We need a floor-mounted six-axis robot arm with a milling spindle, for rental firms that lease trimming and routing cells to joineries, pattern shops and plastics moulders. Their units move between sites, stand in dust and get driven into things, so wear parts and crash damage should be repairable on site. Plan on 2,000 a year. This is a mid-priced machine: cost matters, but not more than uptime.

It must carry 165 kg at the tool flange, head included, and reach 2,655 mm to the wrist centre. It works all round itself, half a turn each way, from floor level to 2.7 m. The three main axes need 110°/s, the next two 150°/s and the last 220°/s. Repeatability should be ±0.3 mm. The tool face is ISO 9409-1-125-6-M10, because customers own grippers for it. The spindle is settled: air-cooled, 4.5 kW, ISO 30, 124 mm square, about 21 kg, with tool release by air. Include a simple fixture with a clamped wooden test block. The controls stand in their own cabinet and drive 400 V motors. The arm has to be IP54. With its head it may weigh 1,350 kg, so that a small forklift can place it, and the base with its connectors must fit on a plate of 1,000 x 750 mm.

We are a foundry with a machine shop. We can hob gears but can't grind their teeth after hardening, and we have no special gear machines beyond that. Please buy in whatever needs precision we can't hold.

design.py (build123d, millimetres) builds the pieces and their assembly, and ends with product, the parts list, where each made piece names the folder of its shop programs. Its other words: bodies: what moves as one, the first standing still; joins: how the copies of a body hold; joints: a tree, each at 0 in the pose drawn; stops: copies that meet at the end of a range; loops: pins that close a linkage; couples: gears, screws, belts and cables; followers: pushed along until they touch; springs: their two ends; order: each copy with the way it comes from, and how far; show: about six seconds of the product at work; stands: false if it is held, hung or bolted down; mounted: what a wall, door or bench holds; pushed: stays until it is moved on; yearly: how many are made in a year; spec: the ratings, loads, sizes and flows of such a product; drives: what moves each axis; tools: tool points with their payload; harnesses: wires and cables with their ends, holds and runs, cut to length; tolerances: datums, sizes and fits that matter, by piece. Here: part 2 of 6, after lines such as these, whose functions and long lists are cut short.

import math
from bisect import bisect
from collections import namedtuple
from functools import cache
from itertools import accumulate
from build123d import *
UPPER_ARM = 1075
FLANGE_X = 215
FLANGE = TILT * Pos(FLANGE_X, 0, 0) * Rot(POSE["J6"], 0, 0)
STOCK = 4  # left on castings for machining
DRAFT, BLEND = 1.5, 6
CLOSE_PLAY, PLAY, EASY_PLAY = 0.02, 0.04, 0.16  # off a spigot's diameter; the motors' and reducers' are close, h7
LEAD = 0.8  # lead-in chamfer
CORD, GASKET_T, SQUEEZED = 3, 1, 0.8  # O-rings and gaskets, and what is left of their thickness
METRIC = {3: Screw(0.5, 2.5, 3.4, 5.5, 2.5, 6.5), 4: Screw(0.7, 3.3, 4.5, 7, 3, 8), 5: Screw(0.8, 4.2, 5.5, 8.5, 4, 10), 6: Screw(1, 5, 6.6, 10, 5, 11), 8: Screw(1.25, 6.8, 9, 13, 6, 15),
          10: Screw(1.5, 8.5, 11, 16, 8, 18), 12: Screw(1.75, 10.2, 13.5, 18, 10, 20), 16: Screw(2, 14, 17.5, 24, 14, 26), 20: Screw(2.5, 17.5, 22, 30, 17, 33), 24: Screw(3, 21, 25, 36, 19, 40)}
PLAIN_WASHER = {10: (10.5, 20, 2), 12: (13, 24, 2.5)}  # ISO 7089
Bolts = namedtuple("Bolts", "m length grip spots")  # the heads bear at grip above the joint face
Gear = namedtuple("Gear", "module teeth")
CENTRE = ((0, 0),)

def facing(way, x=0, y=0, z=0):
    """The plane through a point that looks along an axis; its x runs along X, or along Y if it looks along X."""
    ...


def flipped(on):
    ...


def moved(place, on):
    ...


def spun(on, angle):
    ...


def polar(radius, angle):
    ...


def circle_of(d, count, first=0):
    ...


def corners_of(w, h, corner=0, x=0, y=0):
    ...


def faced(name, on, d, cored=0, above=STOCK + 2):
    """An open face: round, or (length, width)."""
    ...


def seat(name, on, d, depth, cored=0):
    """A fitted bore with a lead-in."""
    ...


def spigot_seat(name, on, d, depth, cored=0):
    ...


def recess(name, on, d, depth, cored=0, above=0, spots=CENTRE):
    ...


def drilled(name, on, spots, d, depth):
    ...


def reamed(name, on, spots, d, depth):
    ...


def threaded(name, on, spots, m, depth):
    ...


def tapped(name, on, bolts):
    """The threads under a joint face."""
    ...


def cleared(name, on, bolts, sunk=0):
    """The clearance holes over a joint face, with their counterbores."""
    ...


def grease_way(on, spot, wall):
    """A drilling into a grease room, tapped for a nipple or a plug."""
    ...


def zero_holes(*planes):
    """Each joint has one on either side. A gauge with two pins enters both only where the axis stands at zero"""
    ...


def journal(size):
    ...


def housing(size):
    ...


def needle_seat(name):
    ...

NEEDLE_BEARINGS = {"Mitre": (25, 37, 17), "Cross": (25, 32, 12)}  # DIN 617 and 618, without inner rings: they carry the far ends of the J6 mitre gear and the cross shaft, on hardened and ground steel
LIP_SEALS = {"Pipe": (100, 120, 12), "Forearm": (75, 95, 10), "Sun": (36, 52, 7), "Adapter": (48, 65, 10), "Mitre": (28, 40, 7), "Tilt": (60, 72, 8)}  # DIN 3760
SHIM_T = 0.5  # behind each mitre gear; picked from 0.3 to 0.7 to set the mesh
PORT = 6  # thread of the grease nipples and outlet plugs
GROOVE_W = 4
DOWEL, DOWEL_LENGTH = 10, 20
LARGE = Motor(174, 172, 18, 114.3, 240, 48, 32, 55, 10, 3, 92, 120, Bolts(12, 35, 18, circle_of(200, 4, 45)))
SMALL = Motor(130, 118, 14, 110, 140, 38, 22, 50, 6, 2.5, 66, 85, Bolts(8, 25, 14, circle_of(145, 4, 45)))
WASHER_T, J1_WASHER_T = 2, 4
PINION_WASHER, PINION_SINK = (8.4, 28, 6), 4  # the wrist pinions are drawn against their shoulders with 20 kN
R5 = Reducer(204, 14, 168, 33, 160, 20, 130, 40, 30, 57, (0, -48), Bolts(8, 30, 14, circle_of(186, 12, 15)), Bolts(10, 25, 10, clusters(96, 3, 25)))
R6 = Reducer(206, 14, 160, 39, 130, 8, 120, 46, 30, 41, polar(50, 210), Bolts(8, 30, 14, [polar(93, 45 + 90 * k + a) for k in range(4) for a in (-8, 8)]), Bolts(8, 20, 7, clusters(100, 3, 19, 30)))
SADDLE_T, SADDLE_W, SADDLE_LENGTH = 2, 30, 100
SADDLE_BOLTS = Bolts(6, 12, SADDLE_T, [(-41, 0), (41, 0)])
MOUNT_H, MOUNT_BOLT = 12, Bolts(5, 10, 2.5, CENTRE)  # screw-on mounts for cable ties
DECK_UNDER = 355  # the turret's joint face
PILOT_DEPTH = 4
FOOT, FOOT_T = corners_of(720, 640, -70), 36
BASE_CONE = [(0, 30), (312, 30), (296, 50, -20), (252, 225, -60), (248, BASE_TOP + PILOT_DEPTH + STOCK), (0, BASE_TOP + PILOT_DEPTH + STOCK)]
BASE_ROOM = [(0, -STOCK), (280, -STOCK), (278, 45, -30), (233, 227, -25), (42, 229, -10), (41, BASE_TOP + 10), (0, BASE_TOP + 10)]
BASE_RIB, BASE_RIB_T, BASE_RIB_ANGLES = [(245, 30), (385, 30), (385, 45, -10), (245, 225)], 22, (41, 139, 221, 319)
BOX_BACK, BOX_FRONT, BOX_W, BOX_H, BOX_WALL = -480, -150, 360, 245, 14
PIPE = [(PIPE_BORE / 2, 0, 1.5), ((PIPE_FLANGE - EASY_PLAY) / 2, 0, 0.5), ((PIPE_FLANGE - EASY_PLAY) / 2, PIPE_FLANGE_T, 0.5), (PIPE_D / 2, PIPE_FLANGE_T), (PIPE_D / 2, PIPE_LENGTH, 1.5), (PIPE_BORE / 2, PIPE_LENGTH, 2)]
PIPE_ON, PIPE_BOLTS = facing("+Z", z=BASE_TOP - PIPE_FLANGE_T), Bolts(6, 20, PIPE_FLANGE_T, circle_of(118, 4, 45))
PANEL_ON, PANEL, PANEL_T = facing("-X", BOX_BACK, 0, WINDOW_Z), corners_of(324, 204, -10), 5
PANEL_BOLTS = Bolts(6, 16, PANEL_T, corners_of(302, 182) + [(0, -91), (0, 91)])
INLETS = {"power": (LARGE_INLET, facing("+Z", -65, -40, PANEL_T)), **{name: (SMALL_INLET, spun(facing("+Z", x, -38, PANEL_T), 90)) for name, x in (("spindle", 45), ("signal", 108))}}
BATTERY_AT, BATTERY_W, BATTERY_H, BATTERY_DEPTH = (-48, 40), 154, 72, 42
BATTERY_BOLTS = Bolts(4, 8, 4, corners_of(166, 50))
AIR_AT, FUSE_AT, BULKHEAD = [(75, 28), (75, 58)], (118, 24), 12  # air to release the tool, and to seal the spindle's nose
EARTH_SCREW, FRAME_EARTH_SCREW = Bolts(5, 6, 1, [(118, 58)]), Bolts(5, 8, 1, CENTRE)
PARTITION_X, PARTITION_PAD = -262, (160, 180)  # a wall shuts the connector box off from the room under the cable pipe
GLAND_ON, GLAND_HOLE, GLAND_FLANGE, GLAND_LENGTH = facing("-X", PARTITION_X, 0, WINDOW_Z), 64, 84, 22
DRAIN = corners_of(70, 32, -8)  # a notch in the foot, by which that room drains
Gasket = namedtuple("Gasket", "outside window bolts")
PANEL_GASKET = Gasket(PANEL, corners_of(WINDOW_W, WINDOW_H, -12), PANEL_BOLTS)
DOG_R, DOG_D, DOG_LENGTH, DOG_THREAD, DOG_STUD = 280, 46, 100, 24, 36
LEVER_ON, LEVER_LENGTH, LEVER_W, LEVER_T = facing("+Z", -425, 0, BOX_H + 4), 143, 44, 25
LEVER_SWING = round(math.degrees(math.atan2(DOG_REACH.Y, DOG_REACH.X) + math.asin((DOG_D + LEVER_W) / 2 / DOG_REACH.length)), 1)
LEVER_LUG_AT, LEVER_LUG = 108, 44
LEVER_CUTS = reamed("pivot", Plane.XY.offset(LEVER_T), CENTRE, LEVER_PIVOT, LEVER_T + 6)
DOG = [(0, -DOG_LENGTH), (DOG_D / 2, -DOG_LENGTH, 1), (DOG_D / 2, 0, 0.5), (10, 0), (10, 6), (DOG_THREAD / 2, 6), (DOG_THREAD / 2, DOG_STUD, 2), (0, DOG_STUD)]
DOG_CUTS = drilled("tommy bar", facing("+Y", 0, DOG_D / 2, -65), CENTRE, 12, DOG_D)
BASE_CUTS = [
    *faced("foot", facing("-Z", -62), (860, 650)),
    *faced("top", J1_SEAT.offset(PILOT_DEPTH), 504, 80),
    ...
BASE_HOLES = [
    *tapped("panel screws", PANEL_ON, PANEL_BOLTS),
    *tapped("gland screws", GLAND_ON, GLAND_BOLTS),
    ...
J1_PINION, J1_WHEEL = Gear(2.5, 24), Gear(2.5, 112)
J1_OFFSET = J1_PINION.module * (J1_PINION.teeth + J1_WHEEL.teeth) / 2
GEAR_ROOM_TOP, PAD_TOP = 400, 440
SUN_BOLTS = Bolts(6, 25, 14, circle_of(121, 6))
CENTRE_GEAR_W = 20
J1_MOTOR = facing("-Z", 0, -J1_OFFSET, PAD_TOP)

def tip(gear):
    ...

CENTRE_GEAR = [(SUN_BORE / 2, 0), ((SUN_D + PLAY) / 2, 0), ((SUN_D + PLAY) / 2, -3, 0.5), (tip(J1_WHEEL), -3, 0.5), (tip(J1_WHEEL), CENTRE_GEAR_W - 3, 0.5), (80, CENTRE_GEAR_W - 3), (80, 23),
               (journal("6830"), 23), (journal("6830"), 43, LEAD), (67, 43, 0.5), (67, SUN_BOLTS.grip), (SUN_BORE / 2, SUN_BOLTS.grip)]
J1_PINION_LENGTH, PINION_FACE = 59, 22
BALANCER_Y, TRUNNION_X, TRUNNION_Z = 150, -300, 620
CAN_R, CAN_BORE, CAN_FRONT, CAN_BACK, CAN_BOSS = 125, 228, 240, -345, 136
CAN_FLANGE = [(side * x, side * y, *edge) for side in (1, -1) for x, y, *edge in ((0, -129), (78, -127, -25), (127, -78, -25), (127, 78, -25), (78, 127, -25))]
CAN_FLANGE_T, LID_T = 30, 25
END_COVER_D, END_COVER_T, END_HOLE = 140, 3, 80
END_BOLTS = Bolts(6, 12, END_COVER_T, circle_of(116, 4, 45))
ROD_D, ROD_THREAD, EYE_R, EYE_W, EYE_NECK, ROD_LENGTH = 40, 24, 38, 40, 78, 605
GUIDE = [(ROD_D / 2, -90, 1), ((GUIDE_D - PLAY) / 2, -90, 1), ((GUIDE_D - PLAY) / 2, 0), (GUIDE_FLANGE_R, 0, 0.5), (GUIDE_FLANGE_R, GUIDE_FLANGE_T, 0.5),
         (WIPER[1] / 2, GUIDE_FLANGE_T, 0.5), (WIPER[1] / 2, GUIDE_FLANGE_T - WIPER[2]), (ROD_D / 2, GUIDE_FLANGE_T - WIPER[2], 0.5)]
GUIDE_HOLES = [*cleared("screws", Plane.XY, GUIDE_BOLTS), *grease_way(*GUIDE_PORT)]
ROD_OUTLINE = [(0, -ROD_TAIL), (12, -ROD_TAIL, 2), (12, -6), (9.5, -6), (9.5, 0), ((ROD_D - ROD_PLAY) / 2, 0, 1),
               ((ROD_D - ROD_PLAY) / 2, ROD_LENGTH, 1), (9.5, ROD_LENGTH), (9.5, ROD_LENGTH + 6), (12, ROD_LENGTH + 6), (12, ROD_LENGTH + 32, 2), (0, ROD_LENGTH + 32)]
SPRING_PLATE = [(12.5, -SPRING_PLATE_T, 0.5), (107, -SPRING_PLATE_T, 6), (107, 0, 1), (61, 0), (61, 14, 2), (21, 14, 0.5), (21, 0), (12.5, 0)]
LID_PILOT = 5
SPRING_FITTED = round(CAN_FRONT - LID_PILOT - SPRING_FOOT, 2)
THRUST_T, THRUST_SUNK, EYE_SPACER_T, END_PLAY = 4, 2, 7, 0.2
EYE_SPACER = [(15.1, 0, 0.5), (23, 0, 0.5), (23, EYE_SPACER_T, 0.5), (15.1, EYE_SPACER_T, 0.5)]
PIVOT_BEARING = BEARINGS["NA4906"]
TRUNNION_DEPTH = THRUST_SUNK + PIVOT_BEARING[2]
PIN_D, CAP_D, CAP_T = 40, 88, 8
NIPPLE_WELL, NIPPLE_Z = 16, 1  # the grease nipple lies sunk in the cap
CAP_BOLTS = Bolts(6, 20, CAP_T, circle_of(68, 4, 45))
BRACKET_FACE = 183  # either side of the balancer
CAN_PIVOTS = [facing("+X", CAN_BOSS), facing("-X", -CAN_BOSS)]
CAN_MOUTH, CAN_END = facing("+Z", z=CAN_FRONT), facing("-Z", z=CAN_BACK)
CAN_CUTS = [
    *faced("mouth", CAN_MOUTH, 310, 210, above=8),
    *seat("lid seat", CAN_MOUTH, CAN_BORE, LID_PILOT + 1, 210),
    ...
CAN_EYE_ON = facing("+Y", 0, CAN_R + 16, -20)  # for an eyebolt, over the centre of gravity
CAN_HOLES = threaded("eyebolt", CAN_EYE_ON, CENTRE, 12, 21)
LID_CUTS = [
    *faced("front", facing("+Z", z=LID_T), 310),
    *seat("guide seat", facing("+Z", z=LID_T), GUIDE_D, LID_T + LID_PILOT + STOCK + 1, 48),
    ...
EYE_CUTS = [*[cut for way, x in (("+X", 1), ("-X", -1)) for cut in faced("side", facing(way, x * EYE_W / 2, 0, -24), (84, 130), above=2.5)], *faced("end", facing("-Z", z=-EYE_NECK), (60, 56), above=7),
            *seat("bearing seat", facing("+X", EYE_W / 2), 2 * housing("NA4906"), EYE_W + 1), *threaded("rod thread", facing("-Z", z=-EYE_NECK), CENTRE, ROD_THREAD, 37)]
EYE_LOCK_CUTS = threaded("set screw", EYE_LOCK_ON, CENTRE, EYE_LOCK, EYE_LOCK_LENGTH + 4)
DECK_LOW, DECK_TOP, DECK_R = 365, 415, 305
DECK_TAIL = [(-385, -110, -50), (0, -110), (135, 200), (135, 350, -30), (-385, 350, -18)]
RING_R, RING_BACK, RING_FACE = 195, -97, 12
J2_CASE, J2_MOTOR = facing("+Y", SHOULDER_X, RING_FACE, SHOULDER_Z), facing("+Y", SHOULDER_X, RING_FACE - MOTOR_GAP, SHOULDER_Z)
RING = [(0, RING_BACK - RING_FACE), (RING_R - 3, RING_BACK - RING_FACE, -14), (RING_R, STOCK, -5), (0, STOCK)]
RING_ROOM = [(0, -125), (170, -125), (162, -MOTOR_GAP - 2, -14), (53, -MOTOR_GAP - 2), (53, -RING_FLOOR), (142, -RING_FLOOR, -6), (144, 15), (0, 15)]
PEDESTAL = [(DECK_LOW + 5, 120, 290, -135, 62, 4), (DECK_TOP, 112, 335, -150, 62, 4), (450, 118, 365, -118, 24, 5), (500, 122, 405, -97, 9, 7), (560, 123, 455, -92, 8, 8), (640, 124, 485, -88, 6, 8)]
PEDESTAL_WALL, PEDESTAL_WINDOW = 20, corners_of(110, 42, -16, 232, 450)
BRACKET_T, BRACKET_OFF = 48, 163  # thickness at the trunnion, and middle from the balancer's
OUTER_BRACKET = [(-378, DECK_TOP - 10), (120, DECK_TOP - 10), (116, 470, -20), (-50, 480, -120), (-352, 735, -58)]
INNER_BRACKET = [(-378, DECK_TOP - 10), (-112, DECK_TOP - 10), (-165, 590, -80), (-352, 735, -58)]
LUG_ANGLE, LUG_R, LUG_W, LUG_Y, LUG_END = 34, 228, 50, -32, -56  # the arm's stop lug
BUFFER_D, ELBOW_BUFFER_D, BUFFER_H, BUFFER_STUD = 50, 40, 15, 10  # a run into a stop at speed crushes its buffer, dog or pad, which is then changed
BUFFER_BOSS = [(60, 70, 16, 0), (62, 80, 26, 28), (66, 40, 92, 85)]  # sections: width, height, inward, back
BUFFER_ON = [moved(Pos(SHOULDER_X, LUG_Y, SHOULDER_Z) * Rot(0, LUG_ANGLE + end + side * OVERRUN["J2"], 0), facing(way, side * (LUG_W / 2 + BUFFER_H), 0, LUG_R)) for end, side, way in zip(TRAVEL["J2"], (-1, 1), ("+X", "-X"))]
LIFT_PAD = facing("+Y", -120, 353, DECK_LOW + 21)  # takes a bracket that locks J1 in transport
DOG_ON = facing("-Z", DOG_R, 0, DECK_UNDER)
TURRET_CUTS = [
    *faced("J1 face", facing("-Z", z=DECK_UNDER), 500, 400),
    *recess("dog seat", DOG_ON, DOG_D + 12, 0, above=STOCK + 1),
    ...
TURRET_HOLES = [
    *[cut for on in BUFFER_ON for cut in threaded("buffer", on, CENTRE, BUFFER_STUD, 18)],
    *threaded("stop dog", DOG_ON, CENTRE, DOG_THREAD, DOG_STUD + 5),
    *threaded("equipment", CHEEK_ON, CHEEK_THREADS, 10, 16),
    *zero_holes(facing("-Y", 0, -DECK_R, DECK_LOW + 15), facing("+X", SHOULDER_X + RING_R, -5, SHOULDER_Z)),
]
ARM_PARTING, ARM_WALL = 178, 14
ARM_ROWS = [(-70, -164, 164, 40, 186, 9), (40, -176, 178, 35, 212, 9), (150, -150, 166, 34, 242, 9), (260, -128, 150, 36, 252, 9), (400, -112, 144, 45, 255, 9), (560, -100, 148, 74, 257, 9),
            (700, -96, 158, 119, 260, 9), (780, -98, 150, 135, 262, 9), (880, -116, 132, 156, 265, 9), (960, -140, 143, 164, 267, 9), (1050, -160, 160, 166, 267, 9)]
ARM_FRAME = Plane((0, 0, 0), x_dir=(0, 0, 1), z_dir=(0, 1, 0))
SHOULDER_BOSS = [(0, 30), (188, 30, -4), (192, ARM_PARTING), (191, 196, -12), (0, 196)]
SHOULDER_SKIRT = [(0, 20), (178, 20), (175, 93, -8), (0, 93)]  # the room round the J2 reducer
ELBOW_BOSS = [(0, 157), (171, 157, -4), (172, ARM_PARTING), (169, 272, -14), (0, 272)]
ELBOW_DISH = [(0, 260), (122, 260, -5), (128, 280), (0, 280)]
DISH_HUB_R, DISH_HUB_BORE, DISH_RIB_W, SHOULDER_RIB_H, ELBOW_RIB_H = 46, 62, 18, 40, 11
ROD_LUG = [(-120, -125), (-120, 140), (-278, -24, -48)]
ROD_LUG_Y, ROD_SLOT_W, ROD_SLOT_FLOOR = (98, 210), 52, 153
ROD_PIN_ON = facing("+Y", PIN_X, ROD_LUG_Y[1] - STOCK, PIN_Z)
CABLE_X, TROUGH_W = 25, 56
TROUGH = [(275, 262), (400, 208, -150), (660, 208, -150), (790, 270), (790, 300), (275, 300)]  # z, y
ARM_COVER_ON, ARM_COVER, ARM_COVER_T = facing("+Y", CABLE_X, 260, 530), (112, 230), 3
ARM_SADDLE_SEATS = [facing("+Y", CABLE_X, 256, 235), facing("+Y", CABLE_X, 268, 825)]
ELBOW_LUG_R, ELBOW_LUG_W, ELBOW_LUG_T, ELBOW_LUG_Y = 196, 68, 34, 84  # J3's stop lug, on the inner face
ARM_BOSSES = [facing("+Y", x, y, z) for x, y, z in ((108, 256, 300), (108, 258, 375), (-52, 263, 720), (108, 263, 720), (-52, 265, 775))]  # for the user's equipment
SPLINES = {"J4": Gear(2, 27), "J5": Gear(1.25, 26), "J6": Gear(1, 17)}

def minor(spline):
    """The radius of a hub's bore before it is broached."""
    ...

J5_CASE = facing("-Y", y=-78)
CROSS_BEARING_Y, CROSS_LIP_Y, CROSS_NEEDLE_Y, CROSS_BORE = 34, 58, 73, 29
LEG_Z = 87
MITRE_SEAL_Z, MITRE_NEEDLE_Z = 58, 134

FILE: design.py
MITRE_TAIL, MITRE_NEEDLE_MOUTH = NEEDLE_BEARINGS["Mitre"][0], MITRE_NEEDLE_Z - NEEDLE_BEARINGS["Mitre"][2]
MITRE_HUBS = {
    "J5 pinion": [(28, 44), (28, 52 - SHIM_T), (journal("6910"), 52 - SHIM_T), (journal("6910"), 76), (LIP_SEALS["Adapter"][0] / 2, 77), (LIP_SEALS["Adapter"][0] / 2, 170, 1.5), (minor(SPLINES["J5"]), 170, 0.5),
                  (minor(SPLINES["J5"]), MITRE_NEEDLE_Z), (needle_seat("Mitre"), MITRE_NEEDLE_Z), (needle_seat("Mitre"), MITRE_NEEDLE_MOUTH), (19, MITRE_NEEDLE_MOUTH - 1),
                  (19, MITRE_SEAL_Z), (20, MITRE_SEAL_Z), (20, 50), (housing("6806"), 50), (housing("6806"), 36, 0.5), (23, 36), (23, 31)],
    "J5 crown": [(18, 44), (18, 54, 0.5), (minor(SPLINES["J6"]), 54, 0.5), (minor(SPLINES["J6"]), 31)],
    "J6 pinion": [(17, 29), (17, 36 - SHIM_T), (journal("6806"), 36 - SHIM_T), (journal("6806"), 50), (LIP_SEALS["Mitre"][0] / 2, 51), (LIP_SEALS["Mitre"][0] / 2, MITRE_NEEDLE_MOUTH - 5),
                  (MITRE_TAIL / 2, MITRE_NEEDLE_MOUTH - 3), (MITRE_TAIL / 2, 137, 1), (minor(SPLINES["J6"]), 137, 0.5), (minor(SPLINES["J6"]), 107), (10, 107), (10, 20)],
    "cross": [(13, 29), (13, CROSS_BEARING_Y - SHIM_T), (journal("6004"), CROSS_BEARING_Y - SHIM_T), (journal("6004"), CROSS_LIP_Y - 0.5), (7, CROSS_LIP_Y - 0.5), (7, 69),
              (tip(SPLINES["J6"]), 69), (tip(SPLINES["J6"]), 95.5, 0.5), (0, 95.5), (0, 20)],
    "J6 crown": [(15, 29), (15, 36, 0.5), (minor(SPLINES["J6"]), 36, 0.5), (minor(SPLINES["J6"]), 20)],
}
END_SCREW = Bolts(6, 16, WASHER_T, CENTRE)
TRANSFER, TRANSFER_Y, TRANSFER_W = Gear(2, 27), 80, 16
IDLER_X = TRANSFER.module * TRANSFER.teeth
COUNTER_X = 2 * IDLER_X
TRANSFER_HUB = NEEDLE_BEARINGS["Cross"][0]
TRANSFER_GEAR = [(minor(SPLINES["J6"]), CROSS_LIP_Y, 0.5), (TRANSFER_HUB / 2, CROSS_LIP_Y, 0.5), (TRANSFER_HUB / 2, TRANSFER_Y), (tip(TRANSFER), TRANSFER_Y, 0.5),
                 (tip(TRANSFER), TRANSFER_Y + TRANSFER_W, 0.5), (minor(SPLINES["J6"]), TRANSFER_Y + TRANSFER_W, 0.5)]
IDLER = [(housing("6201"), 0, 0.5), (tip(TRANSFER), 0, 0.5), (tip(TRANSFER), TRANSFER_W, 0.5), (13.5, TRANSFER_W, 0.5), (13.5, 14), (housing("6201"), 14)]
IDLER_PIN = [(0, -15), (6.02, -15, 0.5), (6.02, 0), (8.5, 0), (8.5, 8), (journal("6201"), 8), (journal("6201"), 21, 0.5), (0, 21)]
Circlip = namedtuple("Circlip", "d t groove slot wide lug hole gap z")  # z: where the groove begins
IDLER_CLIP, PIN_CLIP = Circlip(32, 1.2, 33.7, 1.3, 3.2, 5.4, 2.5, 6.6, 2.7), Circlip(12, 1, 11.5, 1.1, 1.8, 3.3, 1.7, 3.3, 18)  # DIN 472 and DIN 471
CASE_INNER, CASE_FLOOR, CASE_FACE, CASE_R = 54, 76, 108, 66
J6_CASE = facing("+X", 153)
CASE_OUTLINE = [(-CASE_R, -CASE_R, 1 - CASE_R), (J6_CASE.origin.X, -CASE_R, -30), (J6_CASE.origin.X, CASE_R, -30), (-CASE_R, CASE_R, 1 - CASE_R)]
CASE_POCKET = [(-47, -47, -46), (146, -47, -36), (146, 47, -36), (-47, 47, -46)]
TILT_PARTING, TILT_DRAFT = 60, 1.2
YOKE_NOSE, YOKE_FRONT, YOKE_SLANT = 64, 159, 36  # the yoke carries J6; its flanks leave room for the neck at the ends of J5's travel
YOKE_LEG = [(-117, 71, 24, 25), (-90, 79, 28, 16), (-60, 85, 30, 9), (-20, LEG_Z, 30, 7), (TILT_PARTING, LEG_Z, 30, 7)]  # y, half width, radii of the flank and the front
YOKE_SHOULDER = [(TILT_PARTING, LEG_Z, 30, 7), (70, 84, 30, 9), (80, 77, 30, 13), (90, 65, 30, 19), (98, 48, 30, 24)]
BRIDGE_Y = -39
KNUCKLE_WAY = [(0, BRIDGE_Y), (64, BRIDGE_Y), (107, BRIDGE_Y - 5, -20), (109, -125), (0, -125)]  # about +Y: the yoke's leg reaches round the J5 reducer
J5_OUT = J5_CASE.offset(R5.face)
SIDE_PLATE_T, LEG_ON = 25, J5_OUT.offset(-PILOT_DEPTH)
SIDE_PLATE_R, SIDE_PLATE_LEAN, SIDE_PLATE_CORNER, SIDE_PLATE_ROUND = 82, 7, 24, 15
SIDE_PLATE_DISH, SIDE_PLATE_DISH_T = [(66, -48, -14), (108, -44, -14), (108, 44, -14), (66, 48, -14)], 8
LEG_X = 137
LEG_BOLTS, LEG_DOWELS = Bolts(12, 35, 13, [(LEG_X, 23 * k) for k in range(-2, 3)]), [(119, -36), (119, 36)]  # all of J5's torque passes here
COVER_ON, COVER_T, COVER_ROUND = facing("+Y", y=CASE_FACE), 12, 6
COVER_BOLTS = Bolts(6, 16, 5, [polar(55, a) for a in (100, 155, 205, 260)] + [(x, z) for x in (52, 114) for z in (-55, 55)])
COVER_GASKET = Gasket([(x - math.copysign(1, x), z - math.copysign(1, z), r + 1) for x, z, r in CASE_OUTLINE], CASE_POCKET, COVER_BOLTS)
COVER_PORTS, COVER_RING_AT = [(27, 34), (81, -34)], (136, 42)  # the ring keeps the head's lines out of the crook of the wrist
CARTRIDGE_ON, CARTRIDGE_D, CARTRIDGE_FLANGE = facing("+Y", COUNTER_X, 68), 54, 76
CARTRIDGE_BOLTS = Bolts(5, 12, 5, circle_of(65, 4, 45))
CARTRIDGE = [(housing("6004"), -34, 0.5), ((CARTRIDGE_D - PLAY) / 2, -34, LEAD), ((CARTRIDGE_D - PLAY) / 2, 0), (CARTRIDGE_FLANGE / 2 - 0.5, 0), (CARTRIDGE_FLANGE / 2 - 0.5, 5, 0.5), (18, 5, 0.5), (18, -10), (housing("6004"), -10)]
TILT_SEAL_Y, TILT_BEARING_Y = 57, 65
KEEPER_ON, KEEPER_BOLTS = facing("+Y", y=CASE_FLOOR - 0.5), Bolts(6, 10, WASHER_T, [(34, -33), (34, 33)])  # their washers keep the bearing in when the aluminium is warm
TILT_CUTS = [
    *faced("cover face", facing("+Y", 48, CASE_FACE), (240, 140)),
    *recess("floor", facing("+Y", IDLER_X, CASE_FLOOR), 84, 0, above=2),
    *recess("bearing mouth", facing("+Y", y=CASE_FLOOR), 88, 0, 60, above=2),
    *seat("bearing seat", facing("+Y", y=CASE_FLOOR), 2 * housing("6812"), CASE_FLOOR - TILT_BEARING_Y, 60),
    *recess("keeper faces", KEEPER_ON, 24, 0, above=3, spots=KEEPER_BOLTS.spots),
    *tapped("keeper screws", KEEPER_ON, KEEPER_BOLTS),
    *recess("seal seat", facing("+Y", y=TILT_BEARING_Y), *LIP_SEALS["Tilt"][1:], 60),
    *recess("cartridge flange", CARTRIDGE_ON, CARTRIDGE_FLANGE, 0, above=CASE_FACE - CARTRIDGE_ON.origin.Y),
    *seat("cartridge seat", CARTRIDGE_ON, CARTRIDGE_D, 56),
    *tapped("cartridge screws", CARTRIDGE_ON, CARTRIDGE_BOLTS),
    *reamed("idler pin", facing("+Y", IDLER_X, CASE_FLOOR), CENTRE, 12, 16),
    *tapped("cover screws", COVER_ON, COVER_BOLTS),
    *faced("leg end", moved(Pos(130, 0, 0), LEG_ON), (68, 180)),
    *tapped("leg bolts", LEG_ON, LEG_BOLTS),
    *reamed("leg dowels", LEG_ON, LEG_DOWELS, DOWEL, 10),
    *faced("J6 face", J6_CASE, (250, 180), above=7),
    *spigot_seat("J6 case seat", J6_CASE, R6.spigot, R6.spigot_t + 1, 56),
    *tapped("J6 case bolts", J6_CASE, R6.case_bolts),
]
TILT_PORT = (facing("+Z", 135, -18, LEG_Z - 1.2), (0, 0), 67)  # J6 in
TILT_HOLES = [*grease_way(*TILT_PORT), *zero_holes(facing("+Z", 0, 66, CASE_R), facing("+Z", 140, 36, LEG_Z))]
SIDE_PLATE_PORT = (facing("+Z", z=SIDE_PLATE_T), (0, 0), SIDE_PLATE_T)  # J5 in
SIDE_PLATE_CUTS = [
    *faced("joint face", facing("-Z", 35), (244, 172)),
    *spigot_seat("carrier seat", facing("-Z"), R5.carrier, PILOT_DEPTH),
    *reamed("dowel", facing("-Z", z=PILOT_DEPTH), [(0, -R5.dowel[1])], DOWEL, 12),
    *cleared("carrier bolts", facing("+Z", z=PILOT_DEPTH), R5.out_bolts, SIDE_PLATE_T - PILOT_DEPTH - R5.out_bolts.grip),
    *reamed("leg dowels", facing("-Z"), LEG_DOWELS, DOWEL, 12),
    *cleared("leg bolts", Plane.XY, LEG_BOLTS, SIDE_PLATE_T - LEG_BOLTS.grip),
    *grease_way(*SIDE_PLATE_PORT),
]
COVER_CUTS = [*cleared("cover screws", Plane.XY, COVER_BOLTS, COVER_T - COVER_BOLTS.grip), *threaded("grease ports", facing("+Z", z=COVER_T), COVER_PORTS, PORT, COVER_T + 2),
              *threaded("guide ring", facing("+Z", z=COVER_T), [COVER_RING_AT], MOUNT_BOLT.m, COVER_T + 2)]

# Tool flange to ISO 9409-1-125-6-M10: z = 0 on the carrier
J6_OUT = facing("+X", J6_CASE.origin.X + R6.face - FLANGE_X)
FLANGE_D, FLANGE_T, FLANGE_BORE, FLANGE_DOWEL = 160, -J6_OUT.origin.X, 80, (0, 62.5)
TOOL_BOLTS = Bolts(10, 30, 18, circle_of(125, 6))
TOOL_FLANGE = [(FLANGE_BORE / 2, 0), (R6.carrier / 2, 0), (R6.carrier / 2, -PILOT_DEPTH, LEAD), (FLANGE_D / 2, -PILOT_DEPTH, 1), (FLANGE_D / 2, FLANGE_T, 1), (FLANGE_BORE / 2, FLANGE_T, LEAD)]
FLANGE_CUTS = [
    *cleared("carrier bolts", Plane.XY, R6.out_bolts, FLANGE_T - R6.out_bolts.grip),
    *threaded("tool bolts", facing("+Z", z=FLANGE_T), TOOL_BOLTS.spots, TOOL_BOLTS.m, FLANGE_T + PILOT_DEPTH + 3),
    *reamed("tool dowel", facing("+Z", z=FLANGE_T), [FLANGE_DOWEL], DOWEL, 10),
    *reamed("carrier dowel", facing("+Z", z=FLANGE_T), [R6.dowel], DOWEL, FLANGE_T + 1),
    *zero_holes(facing("+Y", 0, FLANGE_D / 2, FLANGE_T / 2)),
]

# ---------------------------------------------------------------- Milling head: the spindle lies at 45 degrees, with the cutter's tip near the J6 axis
MOUNT_ANGLE = 45
HEAD = FLANGE * Rot(0, 0, -MOUNT_ANGLE)  # x along the spindle, y from the flange toward it
SPACER_T = 32
SPACER = [(20, -6, 0.5), ((FLANGE_BORE - PLAY) / 2, -6, LEAD), ((FLANGE_BORE - PLAY) / 2, 0), (FLANGE_D / 2, 0, 1), (FLANGE_D / 2, SPACER_T, 1), (20, SPACER_T, 0.5)]
BRACKET_FOOT_T = 16
FOOT_ON, FOOT_DOWELS = moved(Rot(0, 0, MOUNT_ANGLE), facing("+X", SPACER_T)), [(-36, 0), (36, 0)]
FOOT_BOLTS = Bolts(10, 35, BRACKET_FOOT_T + PLAIN_WASHER[10][2], [polar(64, a) for a in (78, 102, 258, 282)])
SPACER_CUTS = [
    *cleared("tool bolts", Plane.XY, TOOL_BOLTS, SPACER_T - TOOL_BOLTS.grip),
    *tapped("bracket bolts", facing("+Z", z=SPACER_T), FOOT_BOLTS),
    *reamed("bracket dowels", facing("+Z", z=SPACER_T), FOOT_DOWELS, DOWEL, 10),
    *reamed("flange dowel", facing("-Z"), [(0, -FLANGE_DOWEL[1])], DOWEL, 12),
]
BED_Y, BED_T, BED = 172, 16, corners_of(250, 144, -6)
BRACKET_W = 80
VALVE_ANGLE = -33
VALVE_ON, VALVE_BOLTS = moved(Pos(112, 80, 0) * Rot(0, 0, VALVE_ANGLE), facing("+Y")), Bolts(6, 35, 24, [(-36, 20), (26, 20), (26, -20)])
BRACKET = [(-22, 74), (74, -22), (96, -4, -14), (106, 24, -20), (164, 49, -7), (72, 109, -10), (72, BED_Y + STOCK), (-110, BED_Y + STOCK), (-110, BED_Y - 26, -10), (-36, 134, -36)]
BRACKET_EYE, BRACKET_EYE_D = (86, 60), 36
BRACKET_POCKET, BRACKET_WEB = [(-2, 82, -10), (48, 32, -8), (52, 142, -10), (-24, 142, -10)], 20
BED_ON = facing("+Y", -40, BED_Y)
BED_BOLTS, SPINDLE_BOLTS = Bolts(10, 25, 5, corners_of(140, 44, 0, 20)), Bolts(8, 30, BED_T, [(x, y) for x in (-105, -45, 105) for y in (-50, 50)])
VALVE_W, VALVE_H, VALVE_T, VALVE_X = 104, 68, 30, 8  # the port block
POPPET_ON, POPPET_D = facing("+Y", -20, 4, 50), 76  # the round valve body ahead of it, and the seat of its coil
COIL_ON, COIL_W, COIL_LENGTH, COIL_H, STEM_D = spun(POPPET_ON, 40), 38, 66, 32, 14
VALVE_PORT, STEM_THREAD, COIL_NUT_H = 10, 10, 6  # M10 x 1
VALVE_PORTS = {"in": spun(facing("+Y", 44, VALVE_H / 2, VALVE_T / 2), 90), "out": spun(facing("-Y", -8, -VALVE_H / 2, VALVE_T / 2), 120), "exhaust": facing("-Y", 44, -VALVE_H / 2, VALVE_T / 2)}
FITTING_MOUTH = facing("+X", 24, 0, 20)
BRACKET_CUTS = [*faced("bed face", moved(Pos(20, 0, 0), BED_ON), (200, 90), above=8), *tapped("bed bolts", BED_ON, BED_BOLTS)]
FOOT_CUTS = [*faced("foot", flipped(FOOT_ON), 170, above=8), *recess("bolt seats", FOOT_ON.offset(BRACKET_FOOT_T), 22, 0, above=STOCK, spots=FOOT_BOLTS.spots),
             *drilled("foot bolts", flipped(FOOT_ON), FOOT_BOLTS.spots, METRIC[FOOT_BOLTS.m].clear, BRACKET_FOOT_T), *reamed("dowels", flipped(FOOT_ON), FOOT_DOWELS, DOWEL, 12)]
VALVE_CUTS = [*faced("valve face", moved(VALVE_ON.location, spun(facing("+Z", VALVE_X), 90)), (90, VALVE_W + 4)), *tapped("valve screws", VALVE_ON, VALVE_BOLTS)]
BED_CUTS = [*cleared("bed bolts", Plane.XY, BED_BOLTS, BED_T - BED_BOLTS.grip), *cleared("spindle bolts", Plane.XY, SPINDLE_BOLTS)]
BED_MOUNT = spun(facing("+Y", 15, 72, BED_T / 2), -35)
BED_HOLES = tapped("tie mount screw", BED_MOUNT, MOUNT_BOLT)
SPINDLE_SQUARE, SPINDLE_LENGTH, FAN_LENGTH, NOSE_LENGTH, TOOL_TIP = 124, 365, 62, 38, 150
SPINDLE_ON = facing("+X", 72, BED_Y + BED_T + SPINDLE_SQUARE / 2)  # z = 0 at the front of the square body
BUTTON_ON, FRONT_PLATE_T = facing("+X", SPINDLE_SQUARE / 2, -28, -40), 18

# ---------------------------------------------------------------- Fixture
TABLE_AT, TABLE_W, TABLE_L, TABLE_H, TABLE_GRID = (-70, -1800), 950, 1000, 600, 50
WORK_AT = (-32, -1750)
RAIL_L, RAIL_W, RAIL_H = 265, 150, 50
BLOCK_W, BLOCK_T, BLOCK_H = 96, 70, 260
# Two screws in one jaw press the block against the other. Jaws and stops are screwed to the rail, and the stops through the table
ANGLE_T, ANGLE_SCREW_Z = 10, 28
ANGLE_BACK = facing("+Y", z=ANGLE_SCREW_Z)
STOP_ON = [Plane(Rot(0, 0, turn) * Pos(0, RAIL_L / 2)) for turn in (90, 270)]
JAW_ON = [Plane(Rot(0, 0, turn) * Pos(0, BLOCK_T / 2, RAIL_H)) for turn in (0, 180)]
STOP_BOLTS, JAW_BOLTS = Bolts(8, 20, ANGLE_T, [(-25, 0), (25, 0)]), Bolts(8, 20, ANGLE_T, [(-22, 26), (22, 26)])
CLAMP_SCREWS = Bolts(8, 16, 16, [(-22, 0), (22, 0)])
TABLE_T, TABLE_BOLTS = 12, Bolts(12, 40, ANGLE_T, [(k * TABLE_GRID, TABLE_GRID) for k in (-2.5, 4.5)])
RAIL_THREADS = [*[(moved(on.location, ANGLE_BACK), STOP_BOLTS) for on in STOP_ON], *[(on, JAW_BOLTS) for on in JAW_ON]]


# ================================================================ Sketches and features
def chamfered(corners):
    """An outline with its chamfers worked out as corners."""
    out = []
    for before, corner, after in zip([corners[-1], *corners], corners, [*corners[1:], corners[0]]):
        if len(corner) > 2 and corner[2] > 0:
            here = Vector(*corner[:2])
            out += [tuple(here + (Vector(*other[:2]) - here).normalized() * corner[2])[:2] for other in (before, after)]
        else:
            out.append(corner)
    return out


def outline(corners, on=Plane.XY):
    corners = chamfered(corners)
    if sum(a[0] * b[1] - a[1] * b[0] for a, b in zip(corners, corners[1:] + corners[:1])) < 0:
        corners = corners[::-1]
    with BuildSketch(on) as sketch:
        Polygon(*[corner[:2] for corner in corners], align=None)
        for x, y, radius in (corner for corner in corners if len(corner) > 2):
            fillet(sketch.vertices().sort_by_distance((x, y, 0))[0], -radius)
    return sketch.sketch


def discs(d, on=Plane.XY, spots=CENTRE):
    with BuildSketch(on) as sketch:
        with Locations(*spots):
            Circle(d / 2)
    return sketch.sketch


def polygon_of(flats, sides, on=Plane.XY):
    with BuildSketch(on) as sketch:
        RegularPolygon(flats / 2, sides, major_radius=False, rotation=180 / sides)
    return sketch.sketch


def turned(corners, on=Plane.XY, mode=Mode.ADD):
    """Revolves an outline of (radius, height) corners about the plane's normal."""
    return revolve(outline(corners, Plane(on.origin, x_dir=on.x_dir, z_dir=-on.y_dir)), Axis(on.origin, on.z_dir), mode=mode)


def ring(bore, d, low, high, edge=0):
    return [(r, z, edge) if edge and r else (r, z) for r, z in ((bore / 2, low), (d / 2, low), (d / 2, high), (bore / 2, high))]


def cutters(cut):
    """The room that a machined feature takes."""
    top = cut.on.offset(cut.above)
    if isinstance(cut.d, tuple):
        yield extrude(outline(corners_of(*cut.d), top), -cut.above, mode=Mode.PRIVATE)
    elif cut.kind == "groove":
        yield turned(ring(cut.d - GROOVE_W, cut.d + GROOVE_W, -cut.depth, 0), cut.on, Mode.PRIVATE)
    elif cut.kind in ("seat", "mouth"):
        yield turned([(0, -cut.depth), (cut.d / 2, -cut.depth), (cut.d / 2, -LEAD), (cut.d / 2 + LEAD, 0), (0, 0)], cut.on, Mode.PRIVATE)
    elif cut.kind == "spigot":
        yield turned([(cut.cored / 2, 0), (cut.d / 2, 0), (cut.d / 2, cut.above), (cut.cored / 2 - LEAD, cut.above), (cut.cored / 2, cut.above - LEAD)], cut.on, Mode.PRIVATE)
    elif cut.kind == "back":
        yield turned(ring(cut.cored, cut.d, -cut.depth, 0), cut.on, Mode.PRIVATE)
    else:
        yield extrude(discs(cut.d, top, cut.spots), -cut.above - cut.depth, mode=Mode.PRIVATE)
        if cut.kind == "tap":
            yield extrude(discs(METRIC[cut.d].core, top, cut.spots), -cut.depth - 3 * METRIC[cut.d].pitch, mode=Mode.PRIVATE)


def machine(cuts):
    """Takes the faces, seats and holes of a list off the piece."""
    add([room for cut in cuts for room in cutters(cut)], mode=Mode.SUBTRACT)


def flank(gear, thinner, radii):
    """Half of a 20 degree involute tooth's angle, at each radius."""
    pitch_r = gear.module * gear.teeth / 2
    base_r = pitch_r * math.cos(math.radians(20))
    involute = lambda r: math.tan(a := math.acos(min(base_r / r, 1))) - a
    return [math.degrees((math.pi * gear.module / 2 - thinner) / (2 * pitch_r) + involute(pitch_r) - involute(r)) for r in radii]


def backlash(gear):
    return 0.02 if gear in SPLINES.values() else 0.02 * gear.module


def toothed(gear, on=Plane.XY, hub=False):
    """The outline of a spur gear or spline, a tooth on +x; hub: the hole that takes that spline."""
    root, top = tip(gear) - 2.25 * gear.module, tip(gear) + 0.15 * gear.module * hub
    start = max(root, gear.module * gear.teeth / 2 * math.cos(math.radians(20)))
    radii = [start, (start + top) / 2, top]
    halves, step = flank(gear, 0 if hub else backlash(gear), radii), 360 / gear.teeth
    with BuildSketch(on) as sketch:
        with BuildLine():
            edges = []
            for k in range(gear.teeth):
                for side in (-1, 1):
                    edges.append(Edge.make_three_point_arc(*[polar(r, k * step + side * half) for r, half in zip(radii, halves)]))
                    if start > root:
                        edges.append(Edge.make_line(*[polar(r, k * step + side * halves[0]) for r in (root, start)]))
                edges.append(Edge.make_line(*[polar(top, k * step + side * halves[2]) for side in (-1, 1)]))
                edges.append(Edge.make_line(polar(root, k * step + halves[0]), polar(root, (k + 1) * step - halves[0])))
            add(edges)
        make_face()
    return sketch.sketch


def hobbed(gear, low, high):
    on = Plane.XY.offset(low)
    extrude(discs(2 * tip(gear) + 1, on) - toothed(gear, on), high - low, dir=(0, 0, 1), mode=Mode.SUBTRACT)


def broached(spline, low, high):
    extrude(toothed(spline, Plane.XY.offset(low), hub=True), high - low, dir=(0, 0, 1), mode=Mode.SUBTRACT)


def meshing(pinion, wheel, toward, wheel_turn=0):
    """How far a pinion is turned, that lies at the angle toward from its wheel."""
    return toward + 180 + 180 / pinion.teeth + (toward - wheel_turn) * wheel.teeth / pinion.teeth


def cast_section(x, y0, y1, z0, z1, fullness, mid):
    """A rounded section across x, widest at mid, from where both halves lean in by the draft."""
    y, half, edges = (y0 + y1) / 2, (y1 - y0) / 2, []
    for high in (z1 - mid, z0 - mid):
        lean = math.tan(math.radians(DRAFT)) * abs(high)
        turns = [k * math.pi / 400 for k in range(401)]
        rise = [abs(math.sin(t)) ** (2 / fullness) if 0 < k < 400 else 0 for k, t in enumerate(turns)]
        fine = [Vector(x, y + (half - lean * r) * math.copysign(abs(math.cos(t)) ** (2 / fullness), math.cos(t)), mid + high * r) for t, r in zip(turns, rise)]
        run = [0, *accumulate((b - a).length for a, b in zip(fine, fine[1:]))]
        spots = [(bisect(run, s := run[-1] * k / 20) - 1, s) for k in range(1, 20)]
        points = [fine[0], *(fine[i] + (fine[i + 1] - fine[i]) * ((s - run[i]) / (run[i + 1] - run[i])) for i, s in spots), fine[-1]]
        ways = [Vector(0, -lean, way * high).normalized() * (run[-1] / 20) for way in (1, -1)]
        edges.append(Edge.make_spline(points, ways, parameters=list(range(21)), scale=False))
    return Wire(edges)


def evenly(rows, count):
    """Rows at even steps, on curves that pass through the given ones without overshooting them."""
    steps = [b[0] - a[0] for a, b in zip(rows, rows[1:])]
    rates = [[(v - u) / h for u, v in zip(a, b)] for a, b, h in zip(rows, rows[1:], steps)]
    slopes = [rates[0], *([2 * p * q / (p + q) if p * q > 0 else 0 for p, q in zip(a, b)] for a, b in zip(rates, rates[1:])), rates[-1]]
    for i in range(count):
        s, k = i * sum(steps) / (count - 1), 0
        while k < len(steps) - 1 and s > steps[k]:
            s, k = s - steps[k], k + 1
        t, h = s / steps[k], steps[k]
        yield [(1 + 2 * t) * (1 - t) ** 2 * a + t * (1 - t) ** 2 * h * p + t * t * (3 - 2 * t) * b + t * t * (t - 1) * h * q for a, b, p, q in zip(rows[k], rows[k + 1], slopes[k], slopes[k + 1])]


def lofted(rows, frame, mid=None, wall=0):
    """A smooth solid through rows of (x, y0, y1, z0, z1, fullness); with wall, the room inside it."""
    rows = [(x, y0 + wall, y1 - wall, z0 + wall, z1 - wall, n) for x, y0, y1, z0, z1, n in evenly(rows, 2 * len(rows))]
    return Solid.make_loft([frame * cast_section(*row, (row[3] + row[4]) / 2 if mid is None else mid) for row in rows])


# ================================================================ Base
@cache
def base_skin():
    with BuildPart() as skin:
        floor = Plane.XY.offset(-STOCK)
        extrude(outline(FOOT, floor), FOOT_T + STOCK, taper=DRAFT)
        fillet(skin.edges().group_by(Axis.Z)[-1], 5)
        extrude(outline(corners_of(BOX_FRONT - BOX_BACK + 6, BOX_W + 12, -20, (BOX_FRONT + BOX_BACK) / 2 - 2.9), floor), BOX_H + STOCK, taper=1.05)  # connector box
        fillet(skin.edges().group_by(Axis.Z)[-1], 12)
        turned(BASE_CONE)
        fillet(skin.edges(Select.NEW), 8)
        for angle in BASE_RIB_ANGLES:
            rib = extrude(outline(BASE_RIB, Plane.XZ), BASE_RIB_T, both=True, mode=Mode.PRIVATE)
            wedge = extrude(outline([(-BASE_RIB_T / 2, 0), (BASE_RIB_T / 2, 0), (5, BOX_H), (-5, BOX_H)], Plane.YZ), 400, mode=Mode.PRIVATE)
            add(Rot(0, 0, angle) * (rib & wedge))
        turned([(0, -10), (29, -10), (27, STOCK), (0, STOCK)], LEVER_ON)
        for side in (-1, 1):  # the lever's lugs
            lug = corners_of(LEVER_LUG, LEVER_LUG, -8, LEVER_LUG_AT, side * (LEVER_W + LEVER_LUG - 0.2) / 2)
            extrude(outline(lug, spun(LEVER_ON.offset(-5), side * LEVER_SWING)), LEVER_T + 5, taper=DRAFT)
    return skin.part


@cache
def base_room():
    with BuildPart() as room:
        extrude(outline(corners_of(BOX_FRONT - BOX_BACK - 14, BOX_W + 12 - 2 * BOX_WALL, -16, (BOX_FRONT + BOX_BACK) / 2 + 7), Plane.XY.offset(-STOCK)), BOX_H + STOCK - BOX_WALL, taper=1.2)
        fillet(room.edges().group_by(Axis.Z)[-1], 8)
        turned(BASE_ROOM)
        partition = facing("-X", PARTITION_X)
        wall = extrude(outline(corners_of(BOX_W, 2 * BOX_H), partition.offset(-3)), -BOX_WALL, mode=Mode.PRIVATE)
        pad = extrude(outline(corners_of(PARTITION_PAD[0], 2 * PARTITION_PAD[1], -12), partition.offset(-3)), 3 + STOCK, mode=Mode.PRIVATE)
        add(wall + pad, mode=Mode.SUBTRACT)
        extrude(discs(GLAND_HOLE, GLAND_ON), 30, both=True)
        extrude(discs(40, LEVER_ON), -38, mode=Mode.SUBTRACT)
        extrude(outline(DRAIN, facing("+X", 260)), 104)
        split(bisect_by=Plane.XY.offset(-STOCK))
        extrude(outline(PANEL_GASKET.window, PANEL_ON.offset(12)), -45)
    return room.part


def make_base():
    with BuildPart() as base:
        add(base_skin())
        add(base_room(), mode=Mode.SUBTRACT)
        machine(BASE_CUTS + BASE_HOLES)
    return base.part


def make_cable_pipe():
    with BuildPart() as pipe:
        turned(PIPE)
        machine(cleared("flange screws", Plane.XY, PIPE_BOLTS))
    return pipe.part


def stop_lever_blank():
    with BuildPart() as lever:
        with BuildSketch(), Locations((LEVER_LENGTH / 2, 0)):
            SlotCenterToCenter(LEVER_LENGTH, LEVER_W)
        extrude(amount=LEVER_T)
    return lever.part


def make_stop_lever():
    with BuildPart() as lever:
        add(stop_lever_blank())
        machine(LEVER_CUTS)
    return lever.part


def make_stop_dog():
    with BuildPart() as dog:
        turned(DOG)
        machine(DOG_CUTS)
    return dog.part


def shifted(spots, by):
    return [(x + by[0], y + by[1]) for x, y in spots]


PANEL_THREADS = [
    *[cut for inlet, on in INLETS.values() for cut in threaded("inlet screws", on, inlet.bolts.spots, inlet.bolts.m, PANEL_T + 2)],
    *threaded("box screws", Plane.XY.offset(PANEL_T), shifted(BATTERY_BOLTS.spots, BATTERY_AT), 4, PANEL_T + 2),
    *threaded("earth screw", Plane.XY.offset(PANEL_T), EARTH_SCREW.spots, EARTH_SCREW.m, PANEL_T + 2),
]


def connector_panel_blank():
    with BuildPart() as panel:
        extrude(outline(PANEL), PANEL_T)
        with BuildSketch():
            with Locations(BATTERY_AT):
                Circle(8.25)
            with Locations(*AIR_AT, FUSE_AT):
                Circle(BULKHEAD / 2 + 0.25)
        extrude(amount=PANEL_T, mode=Mode.SUBTRACT)
        for inlet, on in INLETS.values():
            extrude(outline(corners_of(*inlet.cutout, -3), on), -PANEL_T, mode=Mode.SUBTRACT)
        machine(cleared("screws", Plane.XY, PANEL_BOLTS))
    return panel.part

def make_connector_panel():
    with BuildPart() as panel:
        add(connector_panel_blank())
        machine(PANEL_THREADS)
    return panel.part


def make_gasket(gasket):
    with BuildPart() as sheet:
        extrude(outline(gasket.outside) - outline(gasket.window) - discs(METRIC[gasket.bolts.m].clear, spots=gasket.bolts.spots), GASKET_T)
    return sheet.part


# ================================================================ Turret
def make_centre_gear():
    with BuildPart() as gear:
        turned(CENTRE_GEAR)
        machine(cleared("sun screws", Plane.XY, SUN_BOLTS))
        hobbed(J1_WHEEL, -3, CENTRE_GEAR_W - 3)
    return gear.part


def pinion_outline(gear, motor, length):
    shank, sink = tip(gear) - 3 * gear.module, PINION_WASHER[1] / 2 + 0.25
    end = [(sink, length, 0.5), (sink, length - PINION_SINK), (motor.shaft / 2, length - PINION_SINK)] if motor is SMALL else [(motor.shaft / 2, length, 0.5)]
    return [(motor.shaft / 2, 0, 0.5), (shank, 0, 0.5), (shank, length - PINION_FACE), (tip(gear), length - PINION_FACE, 0.5), (tip(gear), length, LEAD), *end]


def keyway_top(motor):
    return motor.shaft / 2 + motor.key_rise + 0.3


def make_pinion(gear, motor, length):
    with BuildPart() as pinion:
        turned(pinion_outline(gear, motor, length))
        hobbed(gear, length - PINION_FACE, length)
        Box(keyway_top(motor), motor.key, length, align=(Align.MIN, Align.CENTER, Align.MIN), mode=Mode.SUBTRACT)
    return pinion.part


def trunnion_bracket(corners, y):
    """One of the two cheeks that carry the balancer; it thins upward by the draft."""
    lean = lambda z: BRACKET_T / 2 - 1 + (TRUNNION_Z - z) * math.tan(math.radians(1.1))
    with BuildPart() as cheek:
        extrude(outline(corners, facing("-Y", y=y)), BRACKET_T, both=True)
        extrude(outline([(y + side * lean(z), z) for side, z in ((-1, DECK_LOW), (1, DECK_LOW), (1, 800), (-1, 800))], Plane.YZ), 500, both=True, mode=Mode.INTERSECT)
        fillet([edge for face in cheek.faces().sort_by(SortBy.AREA)[-2:] for edge in face.edges() if edge.center().Z > DECK_TOP], 7)
    return cheek.part


@cache
def turret_skin():
    with BuildPart() as skin:
        with BuildSketch(Plane.XY.offset(DECK_LOW)) as deck:
            Circle(DECK_R)
            add(outline(DECK_TAIL))
            fillet([v for v in deck.vertices() if abs(math.hypot(v.X, v.Y) - DECK_R) < 0.01 and abs(v.Y) > 1], 40)
        extrude(amount=DECK_TOP - DECK_LOW, taper=DRAFT)
        fillet(skin.edges().group_by(Axis.Z)[-1], 6)
        turned([(0, DECK_UNDER - STOCK), (244, DECK_UNDER - STOCK), (248, DECK_LOW), (0, DECK_LOW)])  # J1 flange
        turned([(0, -10), (DOG_D / 2 + 1.5, -10), (DOG_D / 2 + 1, STOCK), (0, STOCK)], DOG_ON)
        turned([(0, DECK_LOW), (112, DECK_LOW), (109, PAD_TOP - 17, -6), (84, PAD_TOP + STOCK), (0, PAD_TOP + STOCK)])  # seal boss; the balancer's lid dips over its slope when the arm leans back
        extrude(outline(corners_of(LARGE.square + 12, LARGE.square + 12, -20, 0, -J1_OFFSET), Plane.XY.offset(DECK_TOP - 10)), PAD_TOP + STOCK - DECK_TOP + 10, taper=3)  # motor pad
        fillet(skin.edges(Select.NEW), 5)
        add(lofted(PEDESTAL, ARM_FRAME))
        fillet(skin.edges(Select.NEW), BLEND)
        turned(RING, J2_CASE)
        fillet(skin.edges(Select.NEW), BLEND)
        add(trunnion_bracket(OUTER_BRACKET, BALANCER_Y + BRACKET_OFF))
        fillet(skin.edges(Select.NEW).filter_by(Axis.X).sort_by(Axis.Y)[0], 2 * BLEND)
        add(trunnion_bracket(INNER_BRACKET, BALANCER_Y - BRACKET_OFF))
        fillet(skin.edges(Select.NEW).filter_by(Axis.X), 2 * BLEND)
        for on, side in zip(BUFFER_ON, (1, -1)):  # buffer bosses
            loft([outline(corners_of(wide, high, -8, 0, -side * inward), on.offset(-back)) for wide, high, inward, back in BUFFER_BOSS], ruled=True)
        extrude(outline(corners_of(SADDLE_W + 24, 36, -8, 30, 335), Plane.XY.offset(DECK_LOW)), SADDLE_LENGTH + 12, taper=1.1)  # saddle pad
        extrude(outline(corners_of(120, 20, -5, LIFT_PAD.origin.X, LIFT_PAD.origin.Y - 7), Plane.XY.offset(DECK_LOW)), 42, taper=DRAFT)
    return skin.part


@cache
def turret_gear_room():
    with BuildPart() as room:
        turned([(0, DECK_UNDER - 10), (207, DECK_UNDER - 10), (205, GEAR_ROOM_TOP - 1, -4), (88, GEAR_ROOM_TOP - 1), (87, 424, -3), (54, 424), (53, PAD_TOP + 10), (0, PAD_TOP + 10)])
        turned([(0, -10), (52, -10), (53, 14), (36, 30), (36, 50), (0, 50)], J1_MOTOR)
    return room.part


@cache
def turret_ring_room():
    with BuildPart() as room:
        add(lofted(PEDESTAL[:-1], ARM_FRAME, wall=PEDESTAL_WALL))
        turned([(0, 0), (400, 0), (400, DECK_LOW + PEDESTAL_WALL), (230, DECK_LOW + PEDESTAL_WALL, -8), (226, GEAR_ROOM_TOP + PEDESTAL_WALL, -16), (0, GEAR_ROOM_TOP + PEDESTAL_WALL)], mode=Mode.SUBTRACT)
        extrude(discs(2 * RING_R - 16, J2_CASE), 200, both=True, mode=Mode.SUBTRACT)
        extrude(discs(60, DOG_ON), -66, mode=Mode.SUBTRACT)
        extrude(outline(PEDESTAL_WINDOW, facing("-Y", y=-50)), 104)
        turned(RING_ROOM, J2_CASE)
    return room.part


def make_turret():
    with BuildPart() as turret:
        add(turret_skin())
        add(turret_gear_room(), mode=Mode.SUBTRACT)
        add(turret_ring_room(), mode=Mode.SUBTRACT)
        machine(TURRET_CUTS + TURRET_HOLES)
    return turret.part


def make_saddle(span, high):
    half, t = span / 2, SADDLE_T
    side = [(SADDLE_LENGTH / 2, 0), (SADDLE_LENGTH / 2, t), (half + t, t, -t), (half + t, high + t, -2 * t)]
    under = [(half, high, -t), (half, 0, -2 * t)]
    with BuildPart() as saddle:
        extrude(outline(under + side + [(-x, *rest) for x, *rest in (under + side)[::-1]], Plane.XZ), SADDLE_W / 2, both=True)
        machine(cleared("screws", Plane.XY, SADDLE_BOLTS))
    return saddle.part


# ================================================================ Balancer
@cache
def balancer_skin():
    with BuildPart() as skin:
        turned([(0, CAN_BACK - 5), (74, CAN_BACK - 3), (76, CAN_BACK + 4), (CAN_R, CAN_BACK + 8, -40), (CAN_R, CAN_FRONT - 10), (0, CAN_FRONT - 10)])
        flange = extrude(outline(CAN_FLANGE, CAN_MOUTH.offset(8)), -CAN_FLANGE_T - 16, mode=Mode.PRIVATE)
        wedge = [(-130, CAN_FRONT - CAN_FLANGE_T), (0, CAN_FRONT - CAN_FLANGE_T - 3), (130, CAN_FRONT - CAN_FLANGE_T), (130, CAN_FRONT + 3), (0, CAN_FRONT + 6), (-130, CAN_FRONT + 3)]
        add(flange & extrude(outline(wedge, Plane.XZ), 140, both=True, mode=Mode.PRIVATE))
        for on in CAN_PIVOTS:
            turned([(0, -30), (48, -30), (40, 3), (0, 3)], on)
            fillet(skin.edges(Select.NEW), BLEND)
        turned([(0, -24), (21, -24), (18, -0.3, -2), (5, 0), (0, 0)], CAN_EYE_ON)
        fillet(skin.edges(Select.NEW), BLEND)
    return skin.part


CAN_ROOM = [(0, CAN_BACK - 20), (END_HOLE / 2, CAN_BACK - 20), (END_HOLE / 2, CAN_BACK + 18), (111, CAN_BACK + 21, -26), (111, CAN_FRONT + 20), (0, CAN_FRONT + 20)]


def make_balancer_housing():
    with BuildPart() as casting:
        add(balancer_skin())
        turned(CAN_ROOM, mode=Mode.SUBTRACT)
        machine(CAN_CUTS + CAN_HOLES)
    return casting.part


@cache
def balancer_lid_skin():
    with BuildPart() as skin:
        extrude(outline(CAN_FLANGE, Plane.XY.offset(-3)), LID_T + 6, taper=DRAFT)
        turned([(0, -LID_PILOT - 3), (CAN_BORE / 2 + 3, -LID_PILOT - 3), (CAN_BORE / 2 + 4, -3), (0, -3)])
        turned([(0, -10), (26, -10), (25, -3), (27, LID_T + 5), (0, LID_T + 5)], mode=Mode.SUBTRACT)
    return skin.part


def make_balancer_lid():
    with BuildPart() as lid:
        add(balancer_lid_skin())
        machine(LID_CUTS)
    return lid.part


def make_balancer_cover():
    with BuildPart() as cover:
        extrude(discs(END_COVER_D), END_COVER_T)
        machine(cleared("screws", Plane.XY, END_BOLTS))
    return cover.part


def make_rod_guide():
    with BuildPart() as guide:
        turned(GUIDE)
        machine(GUIDE_HOLES)
    return guide.part


def make_balancer_rod():
    with BuildPart() as rod:
        turned(ROD_OUTLINE)
    return rod.part


@cache
def rod_eye_skin():
    with BuildPart() as skin:
        with BuildSketch(Plane.YZ) as side:
            Circle(EYE_R)
            Rectangle(EYE_W + 4, EYE_NECK + 3, align=(Align.CENTER, Align.MAX))
            fillet([v for v in side.vertices() if -EYE_NECK < v.Y < -1], 16)
        extrude(amount=EYE_W / 2 + 2, taper=DRAFT)
        mirror(about=Plane.YZ)
    return skin.part


def make_rod_eye():
    with BuildPart() as eye:
        add(rod_eye_skin())
        machine(EYE_CUTS + EYE_LOCK_CUTS)
    return eye.part


def make_eye_spacer():
    with BuildPart() as spacer:
        turned(EYE_SPACER)
    return spacer.part


def make_spring_plate():
    with BuildPart() as plate:
        turned(SPRING_PLATE)
    return plate.part


def make_spring(spring):
    with BuildPart() as coil:
        turned(ring(spring.outer - 2 * spring.wire, spring.outer, 0, SPRING_FITTED))
    return coil.part


TRUNNION_PIN = (BRACKET_FACE - CAN_BOSS + THRUST_SUNK - THRUST_T - END_PLAY, BRACKET_FACE - CAN_BOSS + TRUNNION_DEPTH)  # shoulder and tip, from the cap
ROD_PIN = (ROD_PIN_ON.origin.Y - BALANCER_Y - PIVOT_BEARING[2] - EYE_SPACER_T - END_PLAY, 104)
TRUNNION_FEEDS, ROD_FEEDS = [TRUNNION_PIN[1] - PIVOT_BEARING[2] / 2], [ROD_PIN_ON.origin.Y - BALANCER_Y + side * PIVOT_BEARING[2] / 2 for side in (-1, 1)]


def pin_holes(feeds):
    """From a nipple in the cap, grease reaches the oil groove and hole of each inner ring"""
    return [*cleared("cap screws", Plane.XY, CAP_BOLTS), *grease_way(Plane.XY.offset(NIPPLE_Z), (0, 0), NIPPLE_Z + feeds[-1] + 2),
            *drilled("cross holes", facing("+Y", y=PIVOT_BEARING[0] / 2 + 1), [(0, z) for z in feeds], 3, PIVOT_BEARING[0] + 2)]


def pin_outline(shoulder, end):
    shank, stub = (PIN_D - PLAY) / 2, journal("NA4906")
    return [(0, -end), (stub, -end, 1), (stub, -shoulder), (shank, -shoulder, 2), (shank, 0), (CAP_D / 2, 0, 0.5), (CAP_D / 2, CAP_T, 1.5),
            (NIPPLE_WELL / 2, CAP_T), (NIPPLE_WELL / 2, NIPPLE_Z), (0, NIPPLE_Z)]


def make_pivot_pin(shoulder, end, feeds):
    with BuildPart() as pin:
        turned(pin_outline(shoulder, end))
        machine(pin_holes(feeds))
    return pin.part


# ================================================================ Upper arm
SHOULDER_AXIS, ELBOW_AXIS = facing("+Y"), facing("+Y", z=UPPER_ARM)


def cable_trough(grown=0):
    side = Plane((CABLE_X, -grown, 0), x_dir=(0, 0, 1), z_dir=(-1, 0, 0))
    half = TROUGH_W / 2 + grown
    with BuildPart() as trough:
        extrude(outline(TROUGH, side), half + 5, both=True)
        extrude(outline([(CABLE_X - half + 3, 180), (CABLE_X + half - 3, 180), (CABLE_X + half + 2, 310), (CABLE_X - half - 2, 310)]), UPPER_ARM, mode=Mode.INTERSECT)
    return trough.part


def bolt_dish(corners, axis, rib_high):
    """The room over a reducer's bolts, with a hub and three ribs that stand between the clusters."""
    floor = axis.offset(corners[0][1])
    with BuildPart() as room:
        turned(corners, spun(axis, 90))
        with BuildSketch(floor.offset(-1)):
            Circle(DISH_HUB_R)
            with PolarLocations(90, 3, 30):
                Rectangle(120, DISH_RIB_W)
        extrude(amount=rib_high + 1, taper=2, mode=Mode.SUBTRACT)
        extrude(discs(DISH_HUB_BORE, floor), rib_high + 1, taper=-2)
    return room.part


@cache
def upper_arm_skin():
    parting = facing("-Y", y=ARM_PARTING)
    with BuildPart() as skin:
        add(lofted(ARM_ROWS, ARM_FRAME, ARM_PARTING))
        turned(SHOULDER_BOSS, spun(SHOULDER_AXIS, 90))
        turned(ELBOW_BOSS, spun(ELBOW_AXIS, -90))
        fillet(skin.edges(Select.NEW), 10)
        for y in ROD_LUG_Y:
            extrude(outline(ROD_LUG, parting), ARM_PARTING - y, taper=DRAFT)
        extrude(outline(corners_of(LUG_W + 6, LUG_W + 6, -10, 0, LUG_R), moved(Rot(0, LUG_ANGLE, 0), facing("-Y", y=70))), 70 - LUG_END, taper=DRAFT)  # stop lug
        for on, size in ((ARM_COVER_ON, ARM_COVER), *((on, (SADDLE_LENGTH, SADDLE_W)) for on in ARM_SADDLE_SEATS)):  # pads
            extrude(outline(corners_of(size[0] + 12, size[1] + 12, -14), on.offset(-16)), 19, taper=8)
        extrude(outline(corners_of(ELBOW_LUG_W + 4, ELBOW_LUG_T + 5, -10, 0, UPPER_ARM - ELBOW_LUG_R), parting), ARM_PARTING - ELBOW_LUG_Y + ELBOW_BUFFER_D / 2, taper=1.2)
        for on in ARM_BOSSES:
            turned([(0, -18), (17, -18), (13, 0, -2), (0, 0)], on)
        add(cable_trough(), mode=Mode.SUBTRACT)
        turned(SHOULDER_SKIRT, spun(SHOULDER_AXIS, 90), Mode.SUBTRACT)
        add(bolt_dish(ELBOW_DISH, ELBOW_AXIS, ELBOW_RIB_H), mode=Mode.SUBTRACT)
    return skin.part
